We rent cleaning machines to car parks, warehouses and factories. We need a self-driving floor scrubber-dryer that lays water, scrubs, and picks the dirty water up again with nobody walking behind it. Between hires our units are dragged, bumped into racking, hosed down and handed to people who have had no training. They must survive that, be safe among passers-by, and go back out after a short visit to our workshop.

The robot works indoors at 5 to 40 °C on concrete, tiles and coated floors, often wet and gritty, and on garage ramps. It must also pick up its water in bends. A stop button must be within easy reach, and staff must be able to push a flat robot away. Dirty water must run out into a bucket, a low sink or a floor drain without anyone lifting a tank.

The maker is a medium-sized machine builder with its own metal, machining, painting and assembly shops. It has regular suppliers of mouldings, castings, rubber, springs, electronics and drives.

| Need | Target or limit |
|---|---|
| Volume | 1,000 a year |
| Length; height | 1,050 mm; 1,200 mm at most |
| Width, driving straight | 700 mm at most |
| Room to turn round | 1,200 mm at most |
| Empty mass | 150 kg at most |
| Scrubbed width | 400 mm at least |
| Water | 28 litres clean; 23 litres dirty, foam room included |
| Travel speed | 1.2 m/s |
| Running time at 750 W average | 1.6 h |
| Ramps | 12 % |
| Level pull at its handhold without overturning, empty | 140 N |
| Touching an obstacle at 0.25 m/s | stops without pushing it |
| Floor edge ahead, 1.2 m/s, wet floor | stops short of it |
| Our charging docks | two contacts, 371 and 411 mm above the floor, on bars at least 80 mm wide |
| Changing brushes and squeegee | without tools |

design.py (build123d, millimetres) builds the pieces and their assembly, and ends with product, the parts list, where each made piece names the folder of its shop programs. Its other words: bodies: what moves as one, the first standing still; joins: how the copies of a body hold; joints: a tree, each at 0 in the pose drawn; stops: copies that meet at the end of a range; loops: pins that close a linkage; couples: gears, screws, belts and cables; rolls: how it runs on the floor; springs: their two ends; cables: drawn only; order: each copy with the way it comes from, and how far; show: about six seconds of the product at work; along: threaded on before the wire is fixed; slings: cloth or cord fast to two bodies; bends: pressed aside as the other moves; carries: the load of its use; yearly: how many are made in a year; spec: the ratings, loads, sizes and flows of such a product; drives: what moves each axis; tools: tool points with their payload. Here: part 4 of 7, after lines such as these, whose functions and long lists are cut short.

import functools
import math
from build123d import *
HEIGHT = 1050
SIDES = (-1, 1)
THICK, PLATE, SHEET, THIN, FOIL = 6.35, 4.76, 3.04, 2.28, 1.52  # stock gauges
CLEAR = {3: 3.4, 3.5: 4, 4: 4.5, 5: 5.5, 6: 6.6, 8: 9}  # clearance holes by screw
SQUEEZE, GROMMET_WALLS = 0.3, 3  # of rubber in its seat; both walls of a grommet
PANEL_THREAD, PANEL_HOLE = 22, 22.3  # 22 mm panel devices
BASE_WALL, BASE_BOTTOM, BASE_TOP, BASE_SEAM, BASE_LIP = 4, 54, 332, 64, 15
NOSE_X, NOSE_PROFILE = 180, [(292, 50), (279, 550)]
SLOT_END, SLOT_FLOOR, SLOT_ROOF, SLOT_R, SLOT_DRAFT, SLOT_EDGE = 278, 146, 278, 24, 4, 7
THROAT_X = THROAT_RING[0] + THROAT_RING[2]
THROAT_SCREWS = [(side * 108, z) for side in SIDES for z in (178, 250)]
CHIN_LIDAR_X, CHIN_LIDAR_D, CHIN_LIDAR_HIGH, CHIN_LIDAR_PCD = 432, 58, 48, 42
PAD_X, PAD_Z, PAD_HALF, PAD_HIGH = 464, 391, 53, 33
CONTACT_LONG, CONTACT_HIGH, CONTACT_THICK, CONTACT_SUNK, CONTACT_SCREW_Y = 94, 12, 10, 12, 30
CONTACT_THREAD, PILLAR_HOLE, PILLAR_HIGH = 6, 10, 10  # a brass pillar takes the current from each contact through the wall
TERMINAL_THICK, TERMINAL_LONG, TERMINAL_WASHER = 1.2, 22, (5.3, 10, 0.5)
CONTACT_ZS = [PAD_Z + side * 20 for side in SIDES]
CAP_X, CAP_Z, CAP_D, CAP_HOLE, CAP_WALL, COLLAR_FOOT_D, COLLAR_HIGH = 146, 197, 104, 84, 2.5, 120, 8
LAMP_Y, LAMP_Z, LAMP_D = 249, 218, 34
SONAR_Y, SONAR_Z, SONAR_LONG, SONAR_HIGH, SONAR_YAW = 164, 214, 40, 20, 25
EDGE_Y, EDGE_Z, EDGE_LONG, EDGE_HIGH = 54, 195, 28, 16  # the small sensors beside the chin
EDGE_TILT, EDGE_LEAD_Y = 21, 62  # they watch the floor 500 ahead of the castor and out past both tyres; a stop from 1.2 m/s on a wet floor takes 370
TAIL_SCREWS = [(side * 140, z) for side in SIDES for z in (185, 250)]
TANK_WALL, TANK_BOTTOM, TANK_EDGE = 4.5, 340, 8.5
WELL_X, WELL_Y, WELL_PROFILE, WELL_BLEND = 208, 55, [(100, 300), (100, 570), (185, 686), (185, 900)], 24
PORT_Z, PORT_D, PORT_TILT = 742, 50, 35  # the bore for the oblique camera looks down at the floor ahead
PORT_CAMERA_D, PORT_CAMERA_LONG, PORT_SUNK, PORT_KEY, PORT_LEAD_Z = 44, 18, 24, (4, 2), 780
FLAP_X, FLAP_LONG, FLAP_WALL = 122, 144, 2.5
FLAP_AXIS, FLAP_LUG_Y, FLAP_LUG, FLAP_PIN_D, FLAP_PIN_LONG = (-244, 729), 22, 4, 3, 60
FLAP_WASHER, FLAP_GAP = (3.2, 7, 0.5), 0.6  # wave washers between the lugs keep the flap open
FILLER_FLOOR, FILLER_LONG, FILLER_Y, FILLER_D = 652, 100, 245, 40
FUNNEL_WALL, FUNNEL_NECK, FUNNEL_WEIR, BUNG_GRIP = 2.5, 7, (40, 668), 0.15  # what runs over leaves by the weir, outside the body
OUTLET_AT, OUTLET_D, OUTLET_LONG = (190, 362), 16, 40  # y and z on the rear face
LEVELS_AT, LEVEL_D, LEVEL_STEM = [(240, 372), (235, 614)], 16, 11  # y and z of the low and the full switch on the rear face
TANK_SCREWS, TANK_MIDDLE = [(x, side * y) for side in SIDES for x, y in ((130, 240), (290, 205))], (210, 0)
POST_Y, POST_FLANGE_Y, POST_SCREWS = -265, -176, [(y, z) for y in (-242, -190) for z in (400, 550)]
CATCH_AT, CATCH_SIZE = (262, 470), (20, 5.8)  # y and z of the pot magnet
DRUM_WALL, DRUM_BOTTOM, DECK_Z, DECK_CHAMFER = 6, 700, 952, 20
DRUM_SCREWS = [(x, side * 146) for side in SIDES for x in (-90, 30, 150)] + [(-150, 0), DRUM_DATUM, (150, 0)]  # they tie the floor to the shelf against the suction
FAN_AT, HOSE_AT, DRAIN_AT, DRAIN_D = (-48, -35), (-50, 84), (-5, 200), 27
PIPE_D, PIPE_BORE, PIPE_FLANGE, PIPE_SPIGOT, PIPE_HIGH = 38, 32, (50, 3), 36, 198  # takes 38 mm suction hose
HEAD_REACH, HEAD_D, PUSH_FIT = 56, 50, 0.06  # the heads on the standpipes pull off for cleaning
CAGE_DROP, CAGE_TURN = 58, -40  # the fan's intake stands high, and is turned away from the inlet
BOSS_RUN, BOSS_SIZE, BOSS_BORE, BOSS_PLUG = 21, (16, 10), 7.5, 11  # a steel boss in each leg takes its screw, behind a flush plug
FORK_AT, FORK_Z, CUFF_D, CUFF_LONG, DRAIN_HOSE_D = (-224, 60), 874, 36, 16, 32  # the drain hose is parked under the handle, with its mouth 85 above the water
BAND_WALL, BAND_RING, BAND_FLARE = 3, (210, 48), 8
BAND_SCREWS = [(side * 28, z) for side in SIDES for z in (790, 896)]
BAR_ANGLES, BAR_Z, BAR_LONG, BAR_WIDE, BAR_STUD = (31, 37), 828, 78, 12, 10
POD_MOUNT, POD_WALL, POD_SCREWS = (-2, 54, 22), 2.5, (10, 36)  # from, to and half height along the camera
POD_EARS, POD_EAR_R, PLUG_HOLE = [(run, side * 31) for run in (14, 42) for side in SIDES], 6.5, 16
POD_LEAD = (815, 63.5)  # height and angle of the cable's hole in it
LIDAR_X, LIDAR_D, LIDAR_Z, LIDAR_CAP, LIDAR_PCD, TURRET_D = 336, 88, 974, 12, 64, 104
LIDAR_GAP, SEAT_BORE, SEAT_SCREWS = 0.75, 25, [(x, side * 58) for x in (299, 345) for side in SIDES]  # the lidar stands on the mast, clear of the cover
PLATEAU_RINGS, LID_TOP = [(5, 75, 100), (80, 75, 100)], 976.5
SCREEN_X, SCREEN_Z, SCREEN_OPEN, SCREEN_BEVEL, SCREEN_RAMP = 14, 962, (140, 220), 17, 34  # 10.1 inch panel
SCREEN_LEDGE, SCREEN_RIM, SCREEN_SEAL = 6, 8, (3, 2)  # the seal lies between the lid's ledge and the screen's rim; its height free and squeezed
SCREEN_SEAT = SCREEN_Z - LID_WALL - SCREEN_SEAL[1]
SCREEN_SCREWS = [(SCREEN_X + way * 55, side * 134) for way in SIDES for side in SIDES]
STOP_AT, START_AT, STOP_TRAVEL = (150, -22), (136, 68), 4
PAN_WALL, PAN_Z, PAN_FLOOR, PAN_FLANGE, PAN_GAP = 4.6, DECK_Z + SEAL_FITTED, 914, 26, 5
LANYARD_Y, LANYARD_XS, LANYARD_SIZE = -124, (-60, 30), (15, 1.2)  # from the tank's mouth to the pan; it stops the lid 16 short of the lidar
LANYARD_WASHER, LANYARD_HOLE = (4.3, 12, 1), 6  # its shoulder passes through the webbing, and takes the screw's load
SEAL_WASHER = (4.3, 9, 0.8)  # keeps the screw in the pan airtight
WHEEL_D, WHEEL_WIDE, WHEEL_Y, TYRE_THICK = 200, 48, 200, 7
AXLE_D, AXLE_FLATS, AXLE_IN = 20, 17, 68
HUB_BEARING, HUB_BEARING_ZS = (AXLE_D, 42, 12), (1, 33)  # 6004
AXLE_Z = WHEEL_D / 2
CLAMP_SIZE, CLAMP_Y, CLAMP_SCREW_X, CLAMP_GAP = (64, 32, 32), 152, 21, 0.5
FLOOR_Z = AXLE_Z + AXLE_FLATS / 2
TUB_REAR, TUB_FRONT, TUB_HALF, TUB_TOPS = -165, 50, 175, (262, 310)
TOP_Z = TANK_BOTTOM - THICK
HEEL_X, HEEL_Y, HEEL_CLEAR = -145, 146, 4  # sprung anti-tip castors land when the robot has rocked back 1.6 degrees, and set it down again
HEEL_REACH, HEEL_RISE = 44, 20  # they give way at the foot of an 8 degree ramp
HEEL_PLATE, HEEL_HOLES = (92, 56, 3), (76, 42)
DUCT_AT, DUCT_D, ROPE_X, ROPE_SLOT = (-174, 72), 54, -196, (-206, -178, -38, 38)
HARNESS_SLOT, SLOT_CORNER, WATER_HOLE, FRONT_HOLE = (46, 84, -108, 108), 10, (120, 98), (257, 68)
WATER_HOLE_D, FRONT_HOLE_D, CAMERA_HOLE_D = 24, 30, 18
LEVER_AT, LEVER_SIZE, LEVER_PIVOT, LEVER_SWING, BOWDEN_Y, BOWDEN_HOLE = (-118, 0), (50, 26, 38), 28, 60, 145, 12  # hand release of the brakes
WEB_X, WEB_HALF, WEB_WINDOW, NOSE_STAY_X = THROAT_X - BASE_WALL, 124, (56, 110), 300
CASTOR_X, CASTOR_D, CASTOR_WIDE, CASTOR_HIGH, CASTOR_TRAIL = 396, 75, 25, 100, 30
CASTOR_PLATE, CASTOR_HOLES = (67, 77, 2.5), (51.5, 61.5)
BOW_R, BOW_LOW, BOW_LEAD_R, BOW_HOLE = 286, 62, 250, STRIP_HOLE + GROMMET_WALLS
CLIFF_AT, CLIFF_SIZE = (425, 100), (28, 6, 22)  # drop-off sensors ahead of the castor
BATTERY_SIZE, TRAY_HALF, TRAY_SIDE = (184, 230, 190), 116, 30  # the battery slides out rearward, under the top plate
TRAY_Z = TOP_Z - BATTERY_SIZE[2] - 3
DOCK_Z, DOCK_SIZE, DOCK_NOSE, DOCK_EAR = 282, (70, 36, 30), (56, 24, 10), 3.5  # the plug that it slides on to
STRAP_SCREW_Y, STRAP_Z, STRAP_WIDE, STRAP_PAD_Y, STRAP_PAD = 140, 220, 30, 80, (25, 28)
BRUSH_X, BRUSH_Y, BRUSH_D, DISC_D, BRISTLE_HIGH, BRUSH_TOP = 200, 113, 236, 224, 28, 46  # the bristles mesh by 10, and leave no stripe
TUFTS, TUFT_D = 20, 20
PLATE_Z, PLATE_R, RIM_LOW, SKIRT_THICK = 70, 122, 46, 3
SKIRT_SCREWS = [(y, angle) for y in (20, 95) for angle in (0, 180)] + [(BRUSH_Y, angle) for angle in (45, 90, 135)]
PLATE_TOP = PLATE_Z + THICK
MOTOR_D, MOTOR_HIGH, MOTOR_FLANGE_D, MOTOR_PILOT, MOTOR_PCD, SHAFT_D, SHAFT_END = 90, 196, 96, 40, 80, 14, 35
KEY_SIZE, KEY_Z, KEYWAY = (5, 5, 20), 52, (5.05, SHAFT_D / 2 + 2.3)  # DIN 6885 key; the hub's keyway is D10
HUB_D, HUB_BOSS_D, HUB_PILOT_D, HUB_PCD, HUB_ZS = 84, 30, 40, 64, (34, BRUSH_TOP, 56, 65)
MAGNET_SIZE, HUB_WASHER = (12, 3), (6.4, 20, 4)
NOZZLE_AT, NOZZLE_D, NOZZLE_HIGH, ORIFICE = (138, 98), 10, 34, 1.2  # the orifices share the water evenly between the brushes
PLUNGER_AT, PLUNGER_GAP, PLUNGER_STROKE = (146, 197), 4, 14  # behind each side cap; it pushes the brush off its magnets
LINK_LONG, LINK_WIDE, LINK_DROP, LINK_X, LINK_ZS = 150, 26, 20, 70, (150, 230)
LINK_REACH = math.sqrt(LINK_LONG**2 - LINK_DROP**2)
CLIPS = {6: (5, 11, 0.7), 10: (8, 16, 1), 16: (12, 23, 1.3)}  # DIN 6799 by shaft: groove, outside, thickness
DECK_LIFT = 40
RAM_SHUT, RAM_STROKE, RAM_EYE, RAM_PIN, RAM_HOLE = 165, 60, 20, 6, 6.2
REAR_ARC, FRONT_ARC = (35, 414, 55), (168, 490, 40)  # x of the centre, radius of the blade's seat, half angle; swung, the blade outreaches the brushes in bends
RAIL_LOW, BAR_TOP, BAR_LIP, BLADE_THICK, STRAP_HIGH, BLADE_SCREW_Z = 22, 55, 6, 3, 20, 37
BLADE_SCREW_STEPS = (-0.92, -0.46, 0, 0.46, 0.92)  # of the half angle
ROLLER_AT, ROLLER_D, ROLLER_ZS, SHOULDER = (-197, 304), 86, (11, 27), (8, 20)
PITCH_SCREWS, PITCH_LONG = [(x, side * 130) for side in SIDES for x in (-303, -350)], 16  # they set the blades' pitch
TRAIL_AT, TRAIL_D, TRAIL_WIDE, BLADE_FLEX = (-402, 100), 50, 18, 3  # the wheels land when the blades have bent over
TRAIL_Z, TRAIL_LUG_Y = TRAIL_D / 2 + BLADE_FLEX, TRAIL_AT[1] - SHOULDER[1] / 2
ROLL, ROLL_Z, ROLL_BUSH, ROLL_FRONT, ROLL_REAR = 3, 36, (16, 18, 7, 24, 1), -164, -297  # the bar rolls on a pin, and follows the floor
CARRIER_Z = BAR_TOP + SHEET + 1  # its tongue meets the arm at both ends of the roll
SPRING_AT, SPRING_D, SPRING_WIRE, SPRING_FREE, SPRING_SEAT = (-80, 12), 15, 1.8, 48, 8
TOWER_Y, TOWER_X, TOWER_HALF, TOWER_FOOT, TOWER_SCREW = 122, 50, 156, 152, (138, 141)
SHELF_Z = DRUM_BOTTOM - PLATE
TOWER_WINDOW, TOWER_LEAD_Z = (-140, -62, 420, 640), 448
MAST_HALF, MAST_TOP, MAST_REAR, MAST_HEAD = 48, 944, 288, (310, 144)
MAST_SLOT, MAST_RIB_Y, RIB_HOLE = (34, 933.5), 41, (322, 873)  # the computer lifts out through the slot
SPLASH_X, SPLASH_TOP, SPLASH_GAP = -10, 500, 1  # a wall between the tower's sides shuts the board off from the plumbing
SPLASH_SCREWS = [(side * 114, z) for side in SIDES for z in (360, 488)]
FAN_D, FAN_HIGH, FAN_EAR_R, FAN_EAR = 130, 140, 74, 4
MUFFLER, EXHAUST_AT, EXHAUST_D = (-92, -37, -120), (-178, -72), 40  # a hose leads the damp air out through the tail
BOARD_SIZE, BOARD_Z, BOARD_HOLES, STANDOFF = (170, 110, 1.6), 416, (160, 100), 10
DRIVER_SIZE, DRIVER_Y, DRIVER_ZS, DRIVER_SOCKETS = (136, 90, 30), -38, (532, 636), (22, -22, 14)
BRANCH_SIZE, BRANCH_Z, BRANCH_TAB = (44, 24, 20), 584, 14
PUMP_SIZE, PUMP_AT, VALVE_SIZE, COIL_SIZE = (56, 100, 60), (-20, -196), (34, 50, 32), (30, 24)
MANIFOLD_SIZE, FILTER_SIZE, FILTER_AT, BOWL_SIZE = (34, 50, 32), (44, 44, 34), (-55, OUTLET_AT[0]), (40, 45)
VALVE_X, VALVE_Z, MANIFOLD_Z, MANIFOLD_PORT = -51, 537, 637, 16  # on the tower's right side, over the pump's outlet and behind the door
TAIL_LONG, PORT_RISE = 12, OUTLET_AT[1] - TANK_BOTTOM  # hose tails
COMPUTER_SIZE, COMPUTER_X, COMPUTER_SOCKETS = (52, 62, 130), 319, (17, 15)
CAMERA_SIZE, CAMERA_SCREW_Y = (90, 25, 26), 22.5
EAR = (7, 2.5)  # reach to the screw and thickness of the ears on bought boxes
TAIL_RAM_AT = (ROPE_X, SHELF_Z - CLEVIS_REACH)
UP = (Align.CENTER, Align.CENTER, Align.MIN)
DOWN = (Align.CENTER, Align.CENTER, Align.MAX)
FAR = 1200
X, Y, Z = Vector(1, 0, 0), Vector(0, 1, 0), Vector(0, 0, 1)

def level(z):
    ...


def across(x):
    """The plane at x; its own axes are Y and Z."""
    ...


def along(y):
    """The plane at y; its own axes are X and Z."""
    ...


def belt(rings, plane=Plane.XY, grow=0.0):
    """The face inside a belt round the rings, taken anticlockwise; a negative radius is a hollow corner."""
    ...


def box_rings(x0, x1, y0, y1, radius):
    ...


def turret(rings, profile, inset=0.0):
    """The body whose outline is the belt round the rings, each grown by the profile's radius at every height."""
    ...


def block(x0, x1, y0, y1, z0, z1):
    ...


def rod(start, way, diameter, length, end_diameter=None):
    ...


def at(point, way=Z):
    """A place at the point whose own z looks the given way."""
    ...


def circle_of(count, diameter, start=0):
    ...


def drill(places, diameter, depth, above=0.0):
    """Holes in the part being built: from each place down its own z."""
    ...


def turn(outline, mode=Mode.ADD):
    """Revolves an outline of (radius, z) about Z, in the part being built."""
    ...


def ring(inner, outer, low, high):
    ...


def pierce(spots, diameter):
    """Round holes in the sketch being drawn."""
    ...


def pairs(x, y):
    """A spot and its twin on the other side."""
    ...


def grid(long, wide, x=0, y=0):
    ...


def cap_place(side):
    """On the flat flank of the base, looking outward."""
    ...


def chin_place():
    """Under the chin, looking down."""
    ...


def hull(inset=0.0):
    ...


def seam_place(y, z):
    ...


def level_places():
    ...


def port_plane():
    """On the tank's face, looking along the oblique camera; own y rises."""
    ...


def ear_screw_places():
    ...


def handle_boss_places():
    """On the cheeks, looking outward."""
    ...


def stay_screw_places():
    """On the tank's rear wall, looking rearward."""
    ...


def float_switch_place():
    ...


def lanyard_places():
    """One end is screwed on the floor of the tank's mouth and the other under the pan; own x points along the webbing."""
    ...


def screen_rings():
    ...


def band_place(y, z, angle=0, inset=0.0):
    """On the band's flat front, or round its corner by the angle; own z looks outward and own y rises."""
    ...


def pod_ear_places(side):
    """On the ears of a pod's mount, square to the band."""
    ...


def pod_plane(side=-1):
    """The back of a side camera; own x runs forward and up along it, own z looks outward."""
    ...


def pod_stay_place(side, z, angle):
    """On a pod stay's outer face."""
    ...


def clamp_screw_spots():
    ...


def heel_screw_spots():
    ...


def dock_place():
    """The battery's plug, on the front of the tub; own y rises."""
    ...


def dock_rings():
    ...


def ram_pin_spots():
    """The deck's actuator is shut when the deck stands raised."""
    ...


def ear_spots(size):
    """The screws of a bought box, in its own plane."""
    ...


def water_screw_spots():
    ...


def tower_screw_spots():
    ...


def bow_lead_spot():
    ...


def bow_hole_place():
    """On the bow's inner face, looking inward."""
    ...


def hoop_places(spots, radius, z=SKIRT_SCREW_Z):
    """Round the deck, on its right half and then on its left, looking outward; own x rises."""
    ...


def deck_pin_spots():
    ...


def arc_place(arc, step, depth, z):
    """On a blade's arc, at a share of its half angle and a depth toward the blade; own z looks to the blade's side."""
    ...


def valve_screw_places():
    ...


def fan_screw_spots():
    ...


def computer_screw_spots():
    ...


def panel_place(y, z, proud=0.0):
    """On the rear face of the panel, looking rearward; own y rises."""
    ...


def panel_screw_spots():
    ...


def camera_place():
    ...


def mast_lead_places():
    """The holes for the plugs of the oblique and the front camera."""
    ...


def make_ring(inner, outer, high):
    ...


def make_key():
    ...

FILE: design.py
def make_door_magnet():
    d, high = CATCH_SIZE
    with BuildPart() as magnet:
        turn([(CLEAR[4] / 2, 0), (d / 2, 0), (d / 2, high), (4.2, high), (4.2, 2), (CLEAR[4] / 2, 2)])
    return magnet.part


# ---------------------------------------------------------------- bought: hub motor; z runs outward from the wheel's inner face
RIM_R = WHEEL_D / 2 - TYRE_THICK


def make_hub_axle():
    with BuildPart() as axle:
        turn([(4.5, -AXLE_IN), (AXLE_D / 2 - 1, -AXLE_IN), (AXLE_D / 2, 1 - AXLE_IN), (AXLE_D / 2, WHEEL_WIDE - 3.5), (0, WHEEL_WIDE - 3.5), (0, 20), (4.5, 20)])
        for side in SIDES:
            add(block(-AXLE_D, AXLE_D, *sorted((side * AXLE_FLATS / 2, side * AXLE_D)), -AXLE_IN, -19), mode=Mode.SUBTRACT)
    return axle.part


def make_hub_stator():
    with BuildPart() as stator:
        turn([(AXLE_D / 2, 15), (RIM_R - 11.7, 15), (RIM_R - 11.7, 31), (54, 31), (54, 25), (18, 25), (18, 31), (AXLE_D / 2, 31)])
        with PolarLocations(72, 24):
            Box(22, 2.5, 80, mode=Mode.SUBTRACT)
        with Locations((0, 0, 23)), PolarLocations(67, 24, 7.5):  # windings
            Box(17, 11.5, 25)
    return stator.part


def make_hub_brake():
    with BuildPart() as brake:
        turn([(AXLE_D / 2, -18), (42, -18), (45, -15), (45, -0.5), (AXLE_D / 2, -0.5)])
    return brake.part


def make_hub_rim():
    seat, top = HUB_BEARING[1] / 2, HUB_BEARING_ZS[1] + HUB_BEARING[2]
    with BuildPart() as rim:
        turn([(RIM_R - 7, 0), (RIM_R, 0), (RIM_R, WHEEL_WIDE), (RIM_R - 8, WHEEL_WIDE), (RIM_R - 12, WHEEL_WIDE - 3), (32, WHEEL_WIDE - 3), (27, WHEEL_WIDE), (0, WHEEL_WIDE), (0, top + 0.5),
              (seat - 2, top + 0.5), (seat - 2, top), (seat, top), (seat, HUB_BEARING_ZS[1]), (seat + 5, HUB_BEARING_ZS[1]), (seat + 7, 41), (RIM_R - 7, 41)])
    return rim.part


def make_hub_magnets():
    with BuildPart() as magnets:
        turn(ring(2 * (RIM_R - 11), 2 * (RIM_R - 7), 13, 33))
        with PolarLocations(RIM_R - 11, 20):
            Box(5, 2, 80, mode=Mode.SUBTRACT)
    return magnets.part


def make_hub_cover():
    seat, low = HUB_BEARING[1] / 2, HUB_BEARING_ZS[0]
    with BuildPart() as cover:
        turn([(seat - 2, 0), (RIM_R - 7, 0), (RIM_R - 7, 5), (seat + 7, 5), (seat + 5, low + HUB_BEARING[2]), (seat, low + HUB_BEARING[2]), (seat, low), (seat - 2, low)])
    return cover.part


def make_tyre():
    with BuildPart() as tyre:
        turn(ring(2 * RIM_R, WHEEL_D, 0, WHEEL_WIDE))
        fillet(tyre.edges().filter_by(GeomType.CIRCLE).group_by(SortBy.RADIUS)[-1], 4)
    return tyre.part


def make_bearing_ring(outer):
    bore, outside, wide = HUB_BEARING
    return make_ring(27.1, outside, wide) if outer else make_ring(bore, 27, wide)


# ---------------------------------------------------------------- bought: castor, rollers and brushes
CASTOR_AXLE = Vector(-CASTOR_TRAIL, 0, CASTOR_D / 2 - CASTOR_HIGH)
HEEL_AXLE, HEEL_PIVOT_Z, HEEL_HALF = Vector(-HEEL_REACH, 0, -HEEL_RISE / 2), HEEL_CLEAR + (TRAIL_D + HEEL_RISE) / 2, 13


def make_castor_plate():
    long, wide, thick = CASTOR_PLATE
    with BuildPart() as plate:
        with BuildSketch():
            RectangleRounded(long, wide, 6)
            pierce(grid(*CASTOR_HOLES), 8.2)
        extrude(amount=-thick)
        turn([(0, -thick), (18, -thick), (23, -6.5), (5, -6.5), (5, -14.2), (7.4, -14.2), (4.8, -16.6), (0, -16.6)])  # race and king pin
    return plate.part


def make_castor_fork():
    with BuildPart() as fork:
        with BuildSketch(along(18.5)):
            add(belt([(CASTOR_AXLE.X, CASTOR_AXLE.Z, 10), (23, -19, 2), (23, -13.5, 2), (-23, -13.5, 2)]))
        extrude(amount=37)
        add(block(-FAR, FAR, -16, 16, -FAR, -14), mode=Mode.SUBTRACT)
        turn([(0, -11.5), (25, -11.5), (23, -6.7), (0, -6.7)])
        drill([at((0, 0, 0))], 10.2, 20)
        add(rod(CASTOR_AXLE - Y * 23, Y, 8, 46))
    return fork.part


def make_heel_bracket():
    """The origin lies on the arm's pivot."""
    (long, wide, thick), top = HEEL_PLATE, FLOOR_Z - HEEL_PIVOT_Z
    with BuildPart() as bracket:
        with BuildSketch(level(top)):
            RectangleRounded(long, wide, 6)
            pierce(grid(*HEEL_HOLES), CLEAR[6])
        extrude(amount=-thick)
        for side in SIDES:
            extrude(belt([(0, 0, 13), (20, top - thick, 2), (-20, top - thick, 2)], along(side * HEEL_HALF)), thick, dir=Y * side)
        add(rod((0, -HEEL_HALF, 0), Y, 8, 2 * HEEL_HALF))
    return bracket.part


def make_heel_arm():
    """Its torsion spring and both of its stops lie inside the boss"""
    inner, outer = SHOULDER[1] / 2, HEEL_HALF - 0.3
    with BuildPart() as arm:
        for side in SIDES:
            extrude(belt([(0, 0, 12), (HEEL_AXLE.X, HEEL_AXLE.Z, 8)], along(side * inner)), outer - inner, dir=Y * side)
        add([rod((0, -outer, 0), Y, 24, 2 * outer), rod(HEEL_AXLE - Y * outer, Y, 8, 2 * outer)])
        drill([at((0, outer, 0), Y)], 8.2, 2 * outer)
    return arm.part


def make_wheel(diameter, wide, hub, edge):
    """A plain wheel on an 8 mm axle; z = 0 is its middle."""
    r, half = diameter / 2, wide / 2
    side = [(4.1, hub / 2), (8, hub / 2), (9, half - 3), (0.7 * r, half - 3), (0.76 * r, half), (r - edge, half), (r, half - edge)]
    with BuildPart() as wheel:
        turn(side + [(x, -z) for x, z in side[::-1]])
    return wheel.part


def make_guard_roller():
    (low, top), r, seat = ROLLER_ZS, ROLLER_D / 2, SHOULDER[1] - 0.3
    with BuildPart() as roller:
        turn([(4.1, 0), (12, 0), (14, low), (r - 3, low), (r, low + 3), (r, top - 3), (r - 3, top), (r - 11, top), (r - 12, top - 1), (r - 13, top), (10, top), (10, seat), (4.1, seat)])
    return roller.part


def make_brush():
    bore = HUB_PILOT_D / 2 + 0.2
    with BuildPart() as brush:
        turn([(bore, BRISTLE_HIGH), (DISC_D / 2, BRISTLE_HIGH), (DISC_D / 2, BRUSH_TOP), (76, BRUSH_TOP), (74, BRUSH_TOP - 8), (54, BRUSH_TOP - 8),
              (52, BRUSH_TOP), (bore + 1, BRUSH_TOP), (bore, BRUSH_TOP - 1)])  # the gutter catches the water
        turn(ring(HUB_PCD - 18, HUB_PCD + 18, BRUSH_TOP - 2, BRUSH_TOP), Mode.SUBTRACT)
        drill([at((x, y, BRUSH_TOP)) for x, y in circle_of(3, HUB_PCD)], 10.5, 8)
        drill([at((x, y, BRUSH_TOP)) for x, y in circle_of(6, 124, 30)], 9, BRUSH_TOP)
    return brush.part


def make_bristles():
    with BuildPart() as bristles:
        turn(ring(BRUSH_D - 86, DISC_D - 1, BRISTLE_HIGH - 1, BRISTLE_HIGH))
        for diameter in (BRUSH_D - TUFT_D, BRUSH_D - 72):
            add([rod((x, y, 0), Z, TUFT_D, BRISTLE_HIGH - 0.5, 6) for x, y in circle_of(TUFTS, diameter)])
    return bristles.part


def make_plunger_body():
    """z = 0 is the deck's top."""
    with BuildPart() as body:
        turn([(5.1, -14), (PANEL_THREAD / 2, -14), (PANEL_THREAD / 2, 0), (14, 0), (14, 34), (5.1, 34), (5.1, 28), (7.1, 28), (7.1, 24 - PLUNGER_STROKE), (5.1, 24 - PLUNGER_STROKE)])
    return body.part


def make_plunger_rod():
    tip, knob = BRUSH_TOP + PLUNGER_GAP - PLATE_TOP, 36 + PLUNGER_STROKE
    with BuildPart() as plunger:
        turn([(0, tip), (4, tip), (5, tip + 1), (5, 24), (7, 24), (7, 28), (5, 28), (5, knob), (14, knob), (14, knob + 6), (11, knob + 9), (0, knob + 9)])
    return plunger.part


def make_brush_ring():
    with BuildPart() as steel:
        turn(ring(HUB_PCD - 18, HUB_PCD + 18, BRUSH_TOP - 2, BRUSH_TOP))
        drill([at((x, y, BRUSH_TOP)) for x, y in circle_of(3, HUB_PCD)], 10.3, 2)
    return steel.part


# ---------------------------------------------------------------- bought: motors and actuators
def make_gear_motor():
    """z = 0 is the flange's face."""
    r, flange = MOTOR_D / 2, MOTOR_FLANGE_D / 2
    with BuildPart() as motor:
        turn([(9.1, -4), (MOTOR_PILOT / 2, -4), (MOTOR_PILOT / 2, 0), (flange, 0), (flange, 14), (r, 16), (r, 74), (r - 2, 75), (r - 2, 79), (r, 80), (r, MOTOR_HIGH - 24), (r - 3, MOTOR_HIGH - 23),
              (r - 3, MOTOR_HIGH - 5), (r - 8, MOTOR_HIGH), (0, MOTOR_HIGH), (0, 40.2), (14.1, 40.2), (14.1, 9.8), (9.1, 9.8)])
        drill([at((x, y, 0), -Z) for x, y in circle_of(4, MOTOR_PCD, 45)], 6, 12)
        add(rod((0, 0, MOTOR_HIGH - 14), -X, 14, r + 6))
    return motor.part


def make_motor_shaft():
    r, end, shoulder = SHAFT_D / 2 - 0.01, SHAFT_END - PLATE_TOP, HUB_ZS[-1] - PLATE_TOP
    with BuildPart() as shaft:
        turn([(3, end), (r - 0.5, end), (r, end + 0.5), (r, shoulder), (9, shoulder), (9, 10), (14, 10), (14, 40), (0, 40), (0, end + 14), (3, end + 14)])
        add(make_key().moved(Pos(0, 0, KEY_Z - PLATE_TOP)), mode=Mode.SUBTRACT)
    return shaft.part


def make_actuator():
    """Hangs from its eye at the origin, with the pin along y and the motor at +x."""
    with BuildPart() as actuator:
        add(block(-9, 9, -RAM_EYE / 2, RAM_EYE / 2, -16, 9))
        extrude(belt([(0, 0, 20), (38, 0, 20)], level(-15)), 30, dir=-Z)
        add([rod((0, 0, -45), -Z, 33, RAM_SHUT - 62), rod((38, 0, -45), -Z, 38, 70)])
        drill([at((0, 0, 17 - RAM_SHUT), -Z)], RAM_EYE + 0.2, RAM_SHUT - 45)
        drill([at((0, RAM_EYE, 0), Y)], RAM_HOLE, 2 * RAM_EYE)
    return actuator.part


def make_actuator_rod():
    """The origin is its eye."""
    with BuildPart() as ram:
        add(rod((0, 0, -9), Z, RAM_EYE, RAM_SHUT - 24))
        drill([at((0, RAM_EYE, 0), Y)], RAM_HOLE, 2 * RAM_EYE)
    return ram.part


def make_fan():
    """Hangs under z = 0, with its inlet seal round the standpipe."""
    r = FAN_D / 2
    with BuildPart() as fan:
        turn([(PIPE_D / 2, 0), (r, 0), (r, -62), (r - 12, -72), (42, -72), (42, 8 - FAN_HIGH), (34, -FAN_HIGH), (0, -FAN_HIGH), (0, -PIPE_SPIGOT - 10), (PIPE_D / 2, -PIPE_SPIGOT - 10)])
        for x, y in circle_of(3, 2 * FAN_EAR_R, 60):
            extrude(belt([(x, y, 7), (0.7 * x, 0.7 * y, 10)]), FAN_EAR, dir=-Z)
            drill([at((x, y, 0))], CLEAR[4], FAN_EAR)
        x, y, low = MUFFLER
        add([rod((0, y, -44), -X, 32, -x), rod((x, y, -24), -Z, EXHAUST_D - 4, -24 - low)])  # muffler
    return fan.part


# ---------------------------------------------------------------- bought: boxes with two ears; z = 0 is the back
def eared_box(size, edge=4, thick=EAR[1]):
    """Adds the box and its ears to the part being built."""
    reach, (long, wide, high) = EAR[0], size
    extrude(belt(box_rings(-long / 2, long / 2, -wide / 2, wide / 2, edge)), high, dir=Z)
    extrude(belt(box_rings(-long / 2 - 2 * reach + 1, long / 2 + 2 * reach - 1, -10, 10, 3)), thick, dir=Z)
    drill([at((x, y, thick)) for x, y in ear_spots(size)], CLEAR[4], thick)


def make_driver():
    long, wide, high = DRIVER_SIZE
    with BuildPart() as driver:
        eared_box(DRIVER_SIZE)
        with Locations((0, 16, high)), GridLocations(10, 0, 12, 1):  # cooling fins
            Box(5, 48, 16, mode=Mode.SUBTRACT)
        pitch, row, proud = DRIVER_SOCKETS
        with Locations((0, row, high)), GridLocations(pitch, 0, 6, 1):  # keyed sockets
            Box(17, 16, proud, align=UP)
    return driver.part


def make_switchgear(size):
    with BuildPart() as gear:
        eared_box(size, 8)
        with Locations((0, 0, size[2])), GridLocations(0, size[1] - 24, 1, 2):  # shrouded studs
            Cylinder(8, 12, align=UP)
    return gear.part


def make_branch_fuse():
    with BuildPart() as holder:
        eared_box(BRANCH_SIZE)
        with Locations((0, 0, BRANCH_SIZE[2])), GridLocations(2 * BRANCH_TAB, 0, 2, 1):  # shrouded tabs
            Box(9, 12, 8, align=UP)
    return holder.part


def make_battery_plug():
    with BuildPart() as plug:
        eared_box(DOCK_SIZE, thick=DOCK_EAR)
        add(turret(dock_rings(), [(-2, -PLATE - DOCK_NOSE[2]), (0, 3 - PLATE - DOCK_NOSE[2]), (0, 0)]))
    return plug.part


def make_release_base():
    long, wide, high = LEVER_SIZE
    with BuildPart() as base:
        eared_box(LEVER_SIZE)
        add(block(-5, 5, -wide, wide, LEVER_PIVOT - 11, high), mode=Mode.SUBTRACT)
        add(rod((-12, 0, LEVER_PIVOT), X, 6.1, 24), mode=Mode.SUBTRACT)
    return base.part


def make_release_lever():
    with BuildPart() as lever:
        add([rod((-4.8, 0, LEVER_PIVOT), X, 18, 9.6), rod((-11.8, 0, LEVER_PIVOT), X, 6, 23.6), block(-4, 4, -4, 4, LEVER_PIVOT, LEVER_PIVOT + 60), rod((0, 0, LEVER_PIVOT + 55), Z, 16, 40, 20)])
    return lever.part


def make_computer():
    long, wide, high = COMPUTER_SIZE
    with BuildPart() as computer:
        eared_box(COMPUTER_SIZE)
        with Locations(*[(0, side * wide / 2, high / 2) for side in SIDES]), GridLocations(8, 0, 5, 1):  # cooling fins
            Box(4, 10, high - 20, mode=Mode.SUBTRACT)
        with Locations((0, 0, high)), GridLocations(*COMPUTER_SOCKETS, 3, 4):  # keyed sockets
            Box(13, 11, 6, align=UP)
    return computer.part


def make_pump():
    """The inlet is at the end of its head and the outlet on top."""
    long, wide, high = PUMP_SIZE
    with BuildPart() as pump:
        eared_box((long, wide, 10))
        add([rod((0, -wide / 2, high / 2 + 2), Y, 50, wide - 36), block(-long / 2, long / 2, wide / 2 - 38, wide / 2, 10, high)])
        add([rod((0, wide / 2, PORT_RISE), Y, 10, TAIL_LONG), rod((0, wide / 2 - 19, high), Z, 10, TAIL_LONG)])
    return pump.part


def make_inline(size, top):
    """A body between two hose tails, with a coil or a bowl on top."""
    long, wide, high = size
    with BuildPart() as inline:
        eared_box(size)
        add([rod((0, 0, high), Z, *top), rod((0, -wide / 2 - TAIL_LONG, PORT_RISE), Y, 10, wide + 2 * TAIL_LONG)])
    return inline.part


def make_manifold():
    long, wide, high = MANIFOLD_SIZE
    with BuildPart() as manifold:
        eared_box(MANIFOLD_SIZE)
        add([rod((0, 0, PORT_RISE), -Y, 10, wide / 2 + TAIL_LONG), *[rod((0, side * MANIFOLD_PORT, PORT_RISE), X, 8, long / 2 + TAIL_LONG) for side in SIDES]])
    return manifold.part


def make_battery():
    long, wide, high = BATTERY_SIZE
    with BuildPart() as battery:
        extrude(belt(box_rings(-wide / 2, wide / 2, 0, high, 8), across(-long / 2)), long, dir=X)
        extrude(belt(dock_rings(), Plane((long / 2, 0, DOCK_Z - TRAY_Z), Y, X), 0.3), DOCK_NOSE[2] + 1, dir=-X, mode=Mode.SUBTRACT)  # socket
        add([block(-long / 2, 8 - long / 2, -50, 50, 130, 155), block(8 - long / 2, 28 - long / 2, -50, 50, 130, 172)], mode=Mode.SUBTRACT)  # grip
    return battery.part


# ---------------------------------------------------------------- bought: fittings
def make_spigot(hole, flange, long, behind):
    """A fitting with a flange, and its hose tail along +z."""
    r = hole / 2
    with BuildPart() as fitting:
        turn([(r - 2.5, -behind), (r - 0.8, -behind), (r, 1 - behind), (r, 0), (flange / 2, 0), (flange / 2, 4), (r - 1, 4), (r - 1, long), (r - 2.5, long)])
    return fitting.part


def make_nozzle():
    """A hose tail over a check valve, with the orifice in its tip; z = 0 is the deck's top."""
    r = NOZZLE_D / 2
    with BuildPart() as nozzle:
        turn([(ORIFICE / 2, -12), (r - 0.8, -12), (r, -11), (r, 0), (8, 0), (8, NOZZLE_HIGH - 14), (4, NOZZLE_HIGH - 14), (4, NOZZLE_HIGH), (2.5, NOZZLE_HIGH), (2.5, -10), (ORIFICE / 2, -11)])
    return nozzle.part


def make_outlet_cock():
    """z = 0 is the tank's face; the cock stands open."""
    r, body = OUTLET_D / 2, OUTLET_LONG - TAIL_LONG
    with BuildPart() as cock:
        turn([(r - 2.5, -6), (r - 0.8, -6), (r, -5), (r, 0), (12, 0), (12, 4), (10, 4), (10, body), (5, body), (5, OUTLET_LONG), (3.5, OUTLET_LONG), (3.5, body - 2), (r - 2.5, body - 4)])
        add([rod((0, 8, body / 2), Y, 9, 8), block(-3, 3, 16, 24, body / 2 - 6, body + 6)])
    return cock.part


def make_drain_cuff():
    """The end of the drain hose, with its cock shut; z = 0 is the underside of its collar."""
    r, bore = CUFF_D / 2, DRAIN_D / 2 - 2.5
    with BuildPart() as cuff:
        turn([(0, 10), (bore, 10), (bore, -CUFF_LONG), (r - 1, -CUFF_LONG), (r, 1 - CUFF_LONG), (r, 0), (r + 4, 0), (r + 4, 3), (r, 3), (r, 24), (bore, 24), (bore, 16), (0, 16)])
        add([rod((0, 1 - r, 13), -Y, 10, 6), block(-20, 20, -r - 10, -r - 5, 9, 17)])
    return cuff.part


def make_grommet(hole, bore, deep):
    """A rubber bush that is squeezed into a hole, up to its flange at z = 0."""
    r = hole / 2 + SQUEEZE
    with BuildPart() as grommet:
        turn([(bore / 2, -deep), (r - 0.8, -deep), (r, 1 - deep), (r, 0), (r + 3, 0), (r + 3, 2), (bore / 2, 2)])
    return grommet.part


def make_edge_trim(slot, deep, flange=2):
    """A rubber strip round the edge of a slot, up to its flange at z = 0."""
    rings = box_rings(*slot, SLOT_CORNER)
    with BuildPart() as trim:
        extrude(belt(rings, grow=SQUEEZE), deep, dir=-Z)
        extrude(belt(rings, grow=3), flange, dir=Z)
        extrude(belt(rings, grow=-GROMMET_WALLS / 2), deep + flange, both=True, mode=Mode.SUBTRACT)
    return trim.part


def make_filler_cap():
    """A hollow rubber bung with a finger ring and a breather hole."""
    r = FILLER_D / 2 - FUNNEL_WALL + BUNG_GRIP
    with BuildPart() as cap:
        turn([(0, 0), (r - 2, 0), (r - 2, -7), (r - 0.8, -7), (r, -6), (r, 0), (r + 2, 0), (r + 2, 2), (0, 2)])
        add(rod((0, -2, 14), Y, 27, 4) - rod((0, -2, 14), Y, 19, 4))
        drill([at((0, 8, 2))], 2, 2)
    return cap.part


def make_level_switch():
    """Its stem and float pass through the seal; z = 0 is the tank's face."""
    r = LEVEL_STEM / 2
    with BuildPart() as switch:
        turn([(0, -44), (r - 0.5, -44), (r - 0.5, -16), (3, -14), (3, -9), (r, -8), (r, 2), (11, 2), (11, 6), (4, 6), (4, 10), (0, 10)])
    return switch.part


def make_pipe_head(cage):
    """Sits on a standpipe and turns down beside it: a plain elbow, or a cage in which a ball floats up to shut off the fan."""
    r, reach, drop = PIPE_D / 2, HEAD_REACH, CAGE_DROP if cage else 20
    with BuildPart() as head:
        extrude(belt([(0, 0, r + 4), (reach, 0, r + 7)]), 34, dir=Z)
        add([rod((0, 0, 0), -Z, PIPE_D + 6, 20), rod((reach, 0, 0), -Z, HEAD_D, drop)])
        extrude(belt([(0, 0, r), (reach, 0, r + 3)], level(3)), 28, dir=Z, mode=Mode.SUBTRACT)
        drill([at((x, 0, 3)) for x in (0, reach)], PIPE_BORE, 3)
        drill([at((0, 0, 0))], PIPE_D - PUSH_FIT, 20)
        drill([at((reach, 0, 0))], PIPE_D + 6, CAGE_DROP - 3)
        if cage:
            with Locations(*[Pos(reach + x, y, 8 - drop) for x, y in circle_of(8, PIPE_D + 9, 22)]):
                Cylinder(5, drop - 22, align=UP, mode=Mode.SUBTRACT)
            with Locations((reach, 0, r + 2 - drop)):
                Sphere(r)
    return head.part


def make_debris_basket():
    r, deep = HEAD_D / 2, 90
    rings = [(0, 0, r + 3), (70, 0, 40)]
    with BuildPart() as basket:
        extrude(belt(rings, level(-6)), deep, dir=-Z)
        extrude(belt(rings, level(-6), -2), deep - 2, dir=-Z, mode=Mode.SUBTRACT)
        turn(ring(HEAD_D - PUSH_FIT, HEAD_D + 4, -20, -6))
        with Locations((45, 0, -62)), GridLocations(10, 0, 9, 1):
            Box(4, 100, 50, mode=Mode.SUBTRACT)
    return basket.part


def make_fan_filter():
    with BuildPart() as frame:
        turn(ring(HEAD_D - PUSH_FIT, HEAD_D + 14, -CAGE_DROP, -6))
        with Locations((0, 0, 8 - CAGE_DROP)), PolarLocations(HEAD_D / 2 + 3, 8, 22):
            Box(14, 14, CAGE_DROP - 22, align=UP, mode=Mode.SUBTRACT)
    return frame.part


# ---------------------------------------------------------------- bought: sensors, lamps and controls
SONAR_FACE, EDGE_FACE = Pos(0, 0, -8) * Rot(0, SONAR_YAW, 0), Pos(0, 0, 4) * Rot(EDGE_TILT, 0, 0)


def make_lidar_body():
    with BuildPart() as lidar:
        turn([(0, 0), (LIDAR_D / 2, 0), (LIDAR_D / 2, 8), (LIDAR_D / 2 - 0.6, 9), (LIDAR_D / 2 - 0.6, HEIGHT - LIDAR_Z - LIDAR_CAP), (0, HEIGHT - LIDAR_Z - LIDAR_CAP)])
        drill([at((x, y, 0), -Z) for x, y in circle_of(3, LIDAR_PCD)], 4, 8)
    return lidar.part


def make_lidar_cap():
    with BuildPart() as cap:
        Cylinder(LIDAR_D / 2, LIDAR_CAP, align=UP)
        fillet(cap.edges().sort_by(Axis.Z)[-1], 2)
    return cap.part


def make_chin_lidar(part):
    """Its base, its blue optics or its cap."""
    r, high = CHIN_LIDAR_D / 2, CHIN_LIDAR_HIGH
    outline = {"base": ring(0, 2 * r - 4, 0, 14), "optics": [(0, 14), (r - 5, 14), (r - 3, high - 12), (r, high - 10), (0, high - 10)], "cap": [(0, high - 10), (r, high - 10), (r, high - 2), (r - 2, high), (0, high)]}
    with BuildPart() as lidar:
        turn(outline[part])
        if part == "base":
            drill([at((x, y, 0), -Z) for x, y in circle_of(3, CHIN_LIDAR_PCD)], 3, 7)
    return lidar.part


def make_camera(size, screw_xs):
    """A depth camera; z = 0 is its back."""
    long, wide, high = size
    with BuildPart() as camera:
        with BuildSketch():
            SlotOverall(long, wide)
        extrude(amount=high)
        fillet(camera.faces().sort_by(Axis.Z)[-1].edges(), 3)
        drill([at((share * long, 0, high)) for share in (-0.36, -0.12, 0.36)], 10, 1)
        drill([at((x, 0, 0), -Z) for x in screw_xs], 4, 8)
    return camera.part


def make_port_camera():
    """z = 0 is its face."""
    r, (wide, high) = PORT_CAMERA_D / 2, PORT_KEY
    with BuildPart() as camera:
        Cylinder(r, PORT_CAMERA_LONG, align=DOWN)
        drill([at((side * 10, 0, 0)) for side in SIDES], 14, 2)
        add(block(0.1 - wide / 2, wide / 2 - 0.1, 0.5 - r, 3 - r, 0, high - 0.2))
    return camera.part


def make_camera_sleeve():
    """Seals the bore through the crest of the tank, from wall to wall."""
    start, way = port_plane().offset(-80).origin, port_plane().z_dir
    with BuildPart() as sleeve:
        add(rod(start, way, PORT_D + 2 * SQUEEZE, 110) - rod(start, way, PORT_CAMERA_D - 2 * SQUEEZE, 110))
        add(hull(0.5), mode=Mode.INTERSECT)
        add(block(0, WELL_X + WELL_PROFILE[-1][0], -FAR, FAR, 0, FAR), mode=Mode.SUBTRACT)
    return sleeve.part


def sonar_body(smaller):
    """Its face is slanted like the wall of the throat."""
    with BuildPart() as body:
        with BuildSketch(level(5)):
            SlotOverall(SONAR_LONG - smaller, SONAR_HIGH - smaller)
        extrude(amount=-37)
        split(bisect_by=Plane(SONAR_FACE), keep=Keep.BOTTOM)
    return body.part


def make_sonar():
    with BuildPart() as sonar:
        add(sonar_body(GROMMET_WALLS - SQUEEZE))
        drill([SONAR_FACE * Pos(side * 10, 0, 0) for side in SIDES], 14, 1)
    return sonar.part


def make_sonar_sleeve():
    with BuildPart() as sleeve:
        add(sonar_body(-2 * SQUEEZE))
        add(sonar_body(GROMMET_WALLS), mode=Mode.SUBTRACT)
    return sleeve.part


def make_edge_sensor():
    """z = 0 is the throat's wall; its back seats on the steel web, and its face is slanted toward the floor."""
    smaller = GROMMET_WALLS - SQUEEZE
    with BuildPart() as sensor:
        with BuildSketch(level(-BASE_WALL)):
            SlotOverall(EDGE_LONG - smaller, EDGE_HIGH - smaller)
        extrude(amount=EDGE_HIGH)
        split(bisect_by=Plane(EDGE_FACE), keep=Keep.BOTTOM)
        drill([EDGE_FACE * Pos(side * 5, 0, 0) for side in SIDES], 7, 0.5)
    return sensor.part

def make_edge_sleeve():
    with BuildPart() as sleeve:
        with BuildSketch(level(-BASE_WALL)):
            SlotOverall(EDGE_LONG + 2 * SQUEEZE, EDGE_HIGH + 2 * SQUEEZE)
            SlotOverall(EDGE_LONG - GROMMET_WALLS, EDGE_HIGH - GROMMET_WALLS, mode=Mode.SUBTRACT)
        extrude(amount=BASE_WALL + 1)
    return sleeve.part


def make_panel_device(head, high, deep):
    """A lamp or button for a 22 mm hole."""
    with BuildPart() as device:
        turn([(0, -deep), (PANEL_THREAD / 2 - 2, -deep), (PANEL_THREAD / 2 - 2, -14), (PANEL_THREAD / 2, -14), (PANEL_THREAD / 2, 0), (head / 2, 0), (head / 2, high / 2), (head / 2 - high / 2, high), (0, high)])
    return device.part


def make_stop_body():
    with BuildPart() as body:
        turn([(0, -40), (10, -40), (10, -14), (PANEL_THREAD / 2, -14), (PANEL_THREAD / 2, 0), (14, 0), (14, 8), (6.1, 8), (6.1, -2), (8.1, -2), (8.1, -8 - STOP_TRAVEL), (0, -8 - STOP_TRAVEL)])
    return body.part


def make_stop_head():
    with BuildPart() as head:
        turn([(0, -8), (8, -8), (8, -2), (6, -2), (6, 8 + STOP_TRAVEL), (13, 8 + STOP_TRAVEL), (15, 22), (15, 25), (12, 27), (0, 27)])
    return head.part


def make_light_bar():
    with BuildPart() as bar:
        with BuildSketch():
            SlotOverall(BAR_LONG, BAR_WIDE, rotation=90)
        extrude(amount=2, taper=20)
        Cylinder(BAR_STUD / 2 - 0.1, BAND_WALL + 3, align=DOWN)
    return bar.part


def make_screen_frame():
    seat = SCREEN_SEAT
    with BuildPart() as frame:
        extrude(belt(screen_rings(), level(seat), SCREEN_RIM), 12, dir=-Z)
        for x, y in SCREEN_SCREWS:
            extrude(belt([(x, y, 5), (x, 0.8 * y, 8)], level(seat)), 2, dir=-Z)
            drill([at((x, y, seat))], CLEAR[3.5], 2)
    return frame.part


def make_screen_glass():
    with BuildPart() as glass:
        extrude(belt(screen_rings(), level(SCREEN_SEAT), -0.3), SCREEN_Z - SCREEN_SEAT - 0.3, dir=Z)
    return glass.part


# ---------------------------------------------------------------- where things sit
def upright(y, x=0, z=0, thick=PLATE):
    """For a plate that is drawn in x and z, whose face nearer the middle lies at y."""
    return Pos(x, y + thick * (y > 0), z) * Rot(90, 0, 0)


def hanging_lugs(spot, top, gap, way=X):
    """Two clevis lugs under a plate, with their pin square to the way."""
    return [Plane((*spot, top), way, way.cross(-Z)).location * Pos(0, 0, run) for run in (gap / 2, -gap / 2 - PLATE)]


def wheel_places(z=0):
    return [Plane((0, side * (WHEEL_Y + z), AXLE_Z), X, Y * side).location for side in SIDES]


def link_places():
    """Own x runs along a link from its pin in the chassis, own z to the right."""
    return [Plane((LINK_X, 0, z), (LINK_REACH, 0, DECK_LIFT - LINK_DROP), -Y).location for z in LINK_ZS]


def pin_places(spots):
    return [Plane((x, 0, z), X, -Y).location for x, z in spots]


def clip_places(pins, shaft, grip):
    """Each clip's mouth looks rearward."""
    return [pin * Pos(0, 0, run) * Rot(0, 0, 180) for pin in pins for run in (grip / 2, -grip / 2 - CLIPS[shaft][2])]


def brush_places(z=0):
    return [DECK * Pos(x, y, z) for x, y in pairs(BRUSH_X, BRUSH_Y)]


def on_hubs(start, z):
    return [hub * at((x, y, z), -Z) for hub in brush_places() for x, y in circle_of(3, HUB_PCD, start)]


def flat_places(spots, z, way=Z):
    return [at((x, y, z), way) for x, y in spots]


def blade_screw_places(arc):
    return [arc_place(arc, step, BLADE_THICK + FOIL, BLADE_SCREW_Z) for step in BLADE_SCREW_STEPS]


def trail_places(y):
    return [at((TRAIL_AT[0], side * (TRAIL_AT[1] + y), TRAIL_Z), Y * side) for side in SIDES]


def heel_places():
    """The pivots of the anti-tip castors."""
    return [Pos(HEEL_X + HEEL_REACH, side * HEEL_Y, HEEL_PIVOT_Z) for side in SIDES]


def roll_place(x):
    """On the roll pin, looking forward; own y rises."""
    return Plane((x, 0, ROLL_Z), Y, X).location


def strap_places(y, x):
    """Along the battery's strap, looking rearward."""
    return [at((TUB_REAR - x, side * y, STRAP_Z), -X) for side in SIDES]


def pillar_places(z=0):
    """On the backs of the charging contacts, looking rearward; own x runs along the cable."""
    return [Plane((PAD_X - CONTACT_SUNK - z, 0, high), Y * side, -X).location for side, high in zip(SIDES, CONTACT_ZS)]


def flap_washer_places():
    return [at((FLAP_X + side * (FLAP_LUG_Y + FLAP_LUG / 2 + FLAP_GAP), *FLAP_AXIS), -X * side) for side in SIDES]


def sonar_places():
    return [Plane((THROAT_X + 1, side * SONAR_Y, SONAR_Z), Y * side, X).location for side in SIDES]


def edge_places():
    return [Plane((THROAT_X, side * EDGE_Y, EDGE_Z), Y, X).location for side in SIDES]


def behind(places, depth):
    """For nuts: on the far face of what the places lie on."""
    return [place * at((0, 0, -depth), -Z) for place in places]


def pod_places():
    return [pod_plane().location, pod_plane(1).location]


def lamp_places():
    return [at((SLOT_END, y, LAMP_Z), X) for x, y in pairs(0, LAMP_Y)]


def button_places():
    return flat_places([STOP_AT, START_AT], LID_TOP)


def pipe_places(z=0):
    """The inlet pipe and the fan's pipe; what sits on them turns along own x."""
    return [Pos(*spot, DRUM_BOTTOM - PIPE_FLANGE[1] + z) * Rot(0, 0, turn_by) for spot, turn_by in ((HOSE_AT, 0), (FAN_AT, CAGE_TURN))]


DECK = Pos(0, 0, DECK_LIFT)  # the deck stands raised; its own heights are those at work
CHASSIS_PINS, DECK_PINS = pin_places([(LINK_X, z) for z in LINK_ZS]), [DECK * pin for pin in pin_places(deck_pin_spots())]
RAM_PINS = pin_places(ram_pin_spots())
TAIL_RAM = Pos(TAIL_RAM_AT[0], 0, TAIL_RAM_AT[1]) * Rot(0, 0, -90)
CASTOR = Pos(CASTOR_X, 0, CASTOR_HIGH)
ARM_TOP, EAR_PROUD = BAR_TOP + SHEET, EAR[1]
NOZZLES = [DECK * place for place in flat_places(pairs(*NOZZLE_AT), PLATE_TOP)]
SHOULDERS = trail_places(-SHOULDER[1] / 2) + flat_places(pairs(*ROLLER_AT), BAR_TOP)
SHOULDER_NUTS = behind(SHOULDERS, THICK) + flat_places(PITCH_SCREWS, CARRIER_Z + THICK)
PLUNGERS = [DECK * place for place in flat_places(pairs(*PLUNGER_AT), PLATE_TOP)]
CLIFFS = flat_places(pairs(*CLIFF_AT), CASTOR_HIGH, -Z)
LEVELS = [*level_places(), float_switch_place()]
ROLL_PIN = roll_place((ROLL_FRONT + ROLL_BUSH[4] + ROLL_REAR) / 2) * Rot(0, 0, -90)
LANYARD_WASHERS = [place * Pos(0, 0, LANYARD_SIZE[1]) for place in lanyard_places()]
LANYARD_HEADS = [place * Pos(0, 0, LANYARD_WASHER[2]) for place in LANYARD_WASHERS]
LANYARD_NUTS = behind(lanyard_places()[:1], DRUM_WALL) + behind(lanyard_places()[1:], PAN_WALL + SEAL_WASHER[2])
ARM_STUDS = flat_places([*pairs(*SPRING_AT), (ROPE_X, 0)], ARM_TOP)

GROMMETS = {  # the hole of each kind, its depth and its places
    "Hose grommet": (WATER_HOLE_D, THICK, flat_places(pairs(*WATER_HOLE), TOP_Z, -Z)),
    "Loom grommet": (FRONT_HOLE_D, THICK, flat_places(pairs(*FRONT_HOLE), TANK_BOTTOM)),
    "Shelf grommet": (FRONT_HOLE_D, PLATE, flat_places(pairs(*FRONT_HOLE), DRUM_BOTTOM)),
    "Tower grommet": (WATER_HOLE_D, SHEET, [at((TOWER_X, side * (TOWER_Y + SHEET), TOWER_LEAD_Z), Y * side) for side in SIDES]),
    "Pod grommet": (CAMERA_HOLE_D, SHEET, behind([pod_stay_place(side, *POD_LEAD) for side in SIDES], SHEET)),
    "Web grommet": (BOW_HOLE, PLATE, [at((WEB_X - PLATE, side * EDGE_LEAD_Y, EDGE_Z), -X) for side in SIDES]),
    "Rib grommet": (FRONT_HOLE_D, SHEET, [at((RIB_HOLE[0], side * (MAST_RIB_Y + SHEET), RIB_HOLE[1]), Y * side) for side in SIDES]),
    "Camera grommet": (CAMERA_HOLE_D, PLATE, behind(mast_lead_places(), PLATE)),
    "Duct grommet": (DUCT_D, THICK, flat_places([DUCT_AT], TANK_BOTTOM)),
    "Cap grommet": (CAP_HOLE, BASE_WALL, [cap_place(side) for side in SIDES]),
    "Bow grommet": (BOW_HOLE, PLATE, [Pos(NOSE_X, 0, 0) * bow_hole_place()]),
    "Foot grommet": (PLUG_HOLE, THICK, [at(bow_lead_spot() + Z * CASTOR_HIGH, -Z)]),
    "Lidar grommet": (SEAT_BORE, SHEET, flat_places([(LIDAR_X, 0)], MAST_TOP, -Z)),
}

# Screws in tapped metal and in inserts have a nylon locking patch; the others have lock nuts or form their own threads.
SCREWS = {  # the size of each kind and its places; own z looks at the driver
    "Axle screw": ("ISO4762 M8x50", flat_places(clamp_screw_spots(), FLOOR_Z - CLAMP_GAP - CLAMP_SIZE[2], -Z)),
    "Castor screw": ("ISO7380 M8x20", flat_places(grid(*CASTOR_HOLES, CASTOR_X), CASTOR_HIGH - CASTOR_PLATE[2], -Z)),
    "Heel screw": ("ISO7380 M6x10", flat_places(heel_screw_spots(), FLOOR_Z - HEEL_PLATE[2], -Z)),
    "Skirt screw": ("ISO7380 M4x8", [DECK * Pos(BRUSH_X, 0, 0) * place for place in hoop_places(SKIRT_SCREWS, PLATE_R + SKIRT_THICK + FOIL)]),
    "Motor screw": ("ISO7380 M6x16", [hub * at((x, y, PLATE_Z), -Z) for hub in brush_places() for x, y in circle_of(4, MOTOR_PCD, 45)]),
    "Hub screw": ("ISO7380 M6x16", [hub * at((0, 0, HUB_ZS[0] - HUB_WASHER[2]), -Z) for hub in brush_places()]),
    "Spring stud": ("ISO4762 M6x12", ARM_STUDS[:2]),
    "Pitch screw": (f"ISO4762 M6x{PITCH_LONG}", flat_places(PITCH_SCREWS, BAR_TOP + PITCH_LONG)),
    "Rear blade screw": ("ISO7380 M4x10", blade_screw_places(REAR_ARC)),
    "Front blade screw": ("ISO7380 M4x10", blade_screw_places(FRONT_ARC)),
    "Plug screw": ("ISO7380 M4x8", [dock_place() * Pos(x, y, DOCK_EAR) for x, y in ear_spots(DOCK_SIZE)]),
    "Strap screw": ("ISO7380 M6x12", strap_places(STRAP_SCREW_Y, PLATE)),
    "Pump screw": ("ISO7380 M4x8", flat_places(water_screw_spots(), TANK_BOTTOM + EAR_PROUD)),
    "Valve screw": ("ISO7380 M4x8", [place * Pos(0, 0, EAR_PROUD) for place in valve_screw_places()]),
    "Splash screw": ("ISO7380 M4x8", [at((SPLASH_X - FOIL, y, z), -X) for y, z in SPLASH_SCREWS]),
    "Tower screw": ("ISO7380 M6x10", flat_places(tower_screw_spots(), TANK_BOTTOM + SHEET)),
    "Panel screw": ("ISO7380 M4x8", [panel_place(y, z, EAR_PROUD) for y, z in panel_screw_spots()]),
    "Board screw": ("ISO7380 M3x6", [panel_place(y, z, STANDOFF + BOARD_SIZE[2]) for y, z in grid(*BOARD_HOLES, 0, BOARD_Z)]),
    "Fan screw": ("ISO7380 M4x8", flat_places(fan_screw_spots(), SHELF_Z - FAN_EAR, -Z)),
    "Actuator bolt": ("ISO4762 M6x35", [at((TAIL_RAM_AT[0] - RAM_EYE / 2, 0, TAIL_RAM_AT[1]), -X)]),
    "Computer screw": ("ISO7380 M4x8", flat_places(computer_screw_spots(), DRUM_BOTTOM + EAR_PROUD)),
    "Camera screw": ("ISO7380 M4x10", [camera_place() * at((side * CAMERA_SCREW_Y, 0, -PLATE), -Z) for side in SIDES]),
    "Handle screw": ("ISO4762 M6x20", [place * Pos(0, 0, BOSS_SIZE[1]) for place in handle_boss_places()]),
    "Stay screw": ("ISO7380-2 M6x12", [place * Pos(0, 0, PLATE) for place in stay_screw_places()]),
    "Recovery tank screw": ("ISO7380-2 M6x12", flat_places(DRUM_SCREWS, SHELF_Z, -Z)),
    "Band screw": ("ISO7380 M4x8", [band_place(y, z) for y, z in BAND_SCREWS]),
    "Clean tank screw": ("ISO7380-2 M6x16", flat_places(TANK_SCREWS, TOP_Z, -Z)),
    "Post screw": ("ISO7380-2 M6x12", [seam_place(y, z) * Pos(0, 0, PLATE) for y, z in POST_SCREWS]),
    "Ear screw": ("ISO7380 M4x10", ear_screw_places()),
    "Contact screw": ("ISO7380 M4x8", [at((PAD_X - CONTACT_SUNK - BASE_WALL, side * CONTACT_SCREW_Y, z), -X) for z in CONTACT_ZS for side in SIDES]),
    "Chin screw": ("ISO7380 M3x10", [chin_place() * at((x, y, -BASE_WALL), -Z) for x, y in circle_of(3, CHIN_LIDAR_PCD)]),
    "Terminal screw": ("ISO7380 M5x8", pillar_places(PILLAR_HIGH + TERMINAL_THICK + TERMINAL_WASHER[2])),
    "Throat screw": ("ISO7380 M5x10", [at((THROAT_X, y, z), X) for y, z in THROAT_SCREWS]),
    "Tail screw": ("ISO7380 M5x10", [at((TUB_REAR - 3, y, z), -X) for y, z in TAIL_SCREWS]),
    "Pod screw": ("ISO7380 M4x8", [pod * at((x, 0, -POD_WALL), -Z) for pod in pod_places() for x in POD_SCREWS]),
    "Pod ear screw": ("ISO7380 M4x10", [place for side in SIDES for place in pod_ear_places(side)]),
    "Lidar screw": ("ISO7380 M4x35", flat_places([(LIDAR_X + x, y) for x, y in circle_of(3, LIDAR_PCD)], MAST_TOP, -Z)),
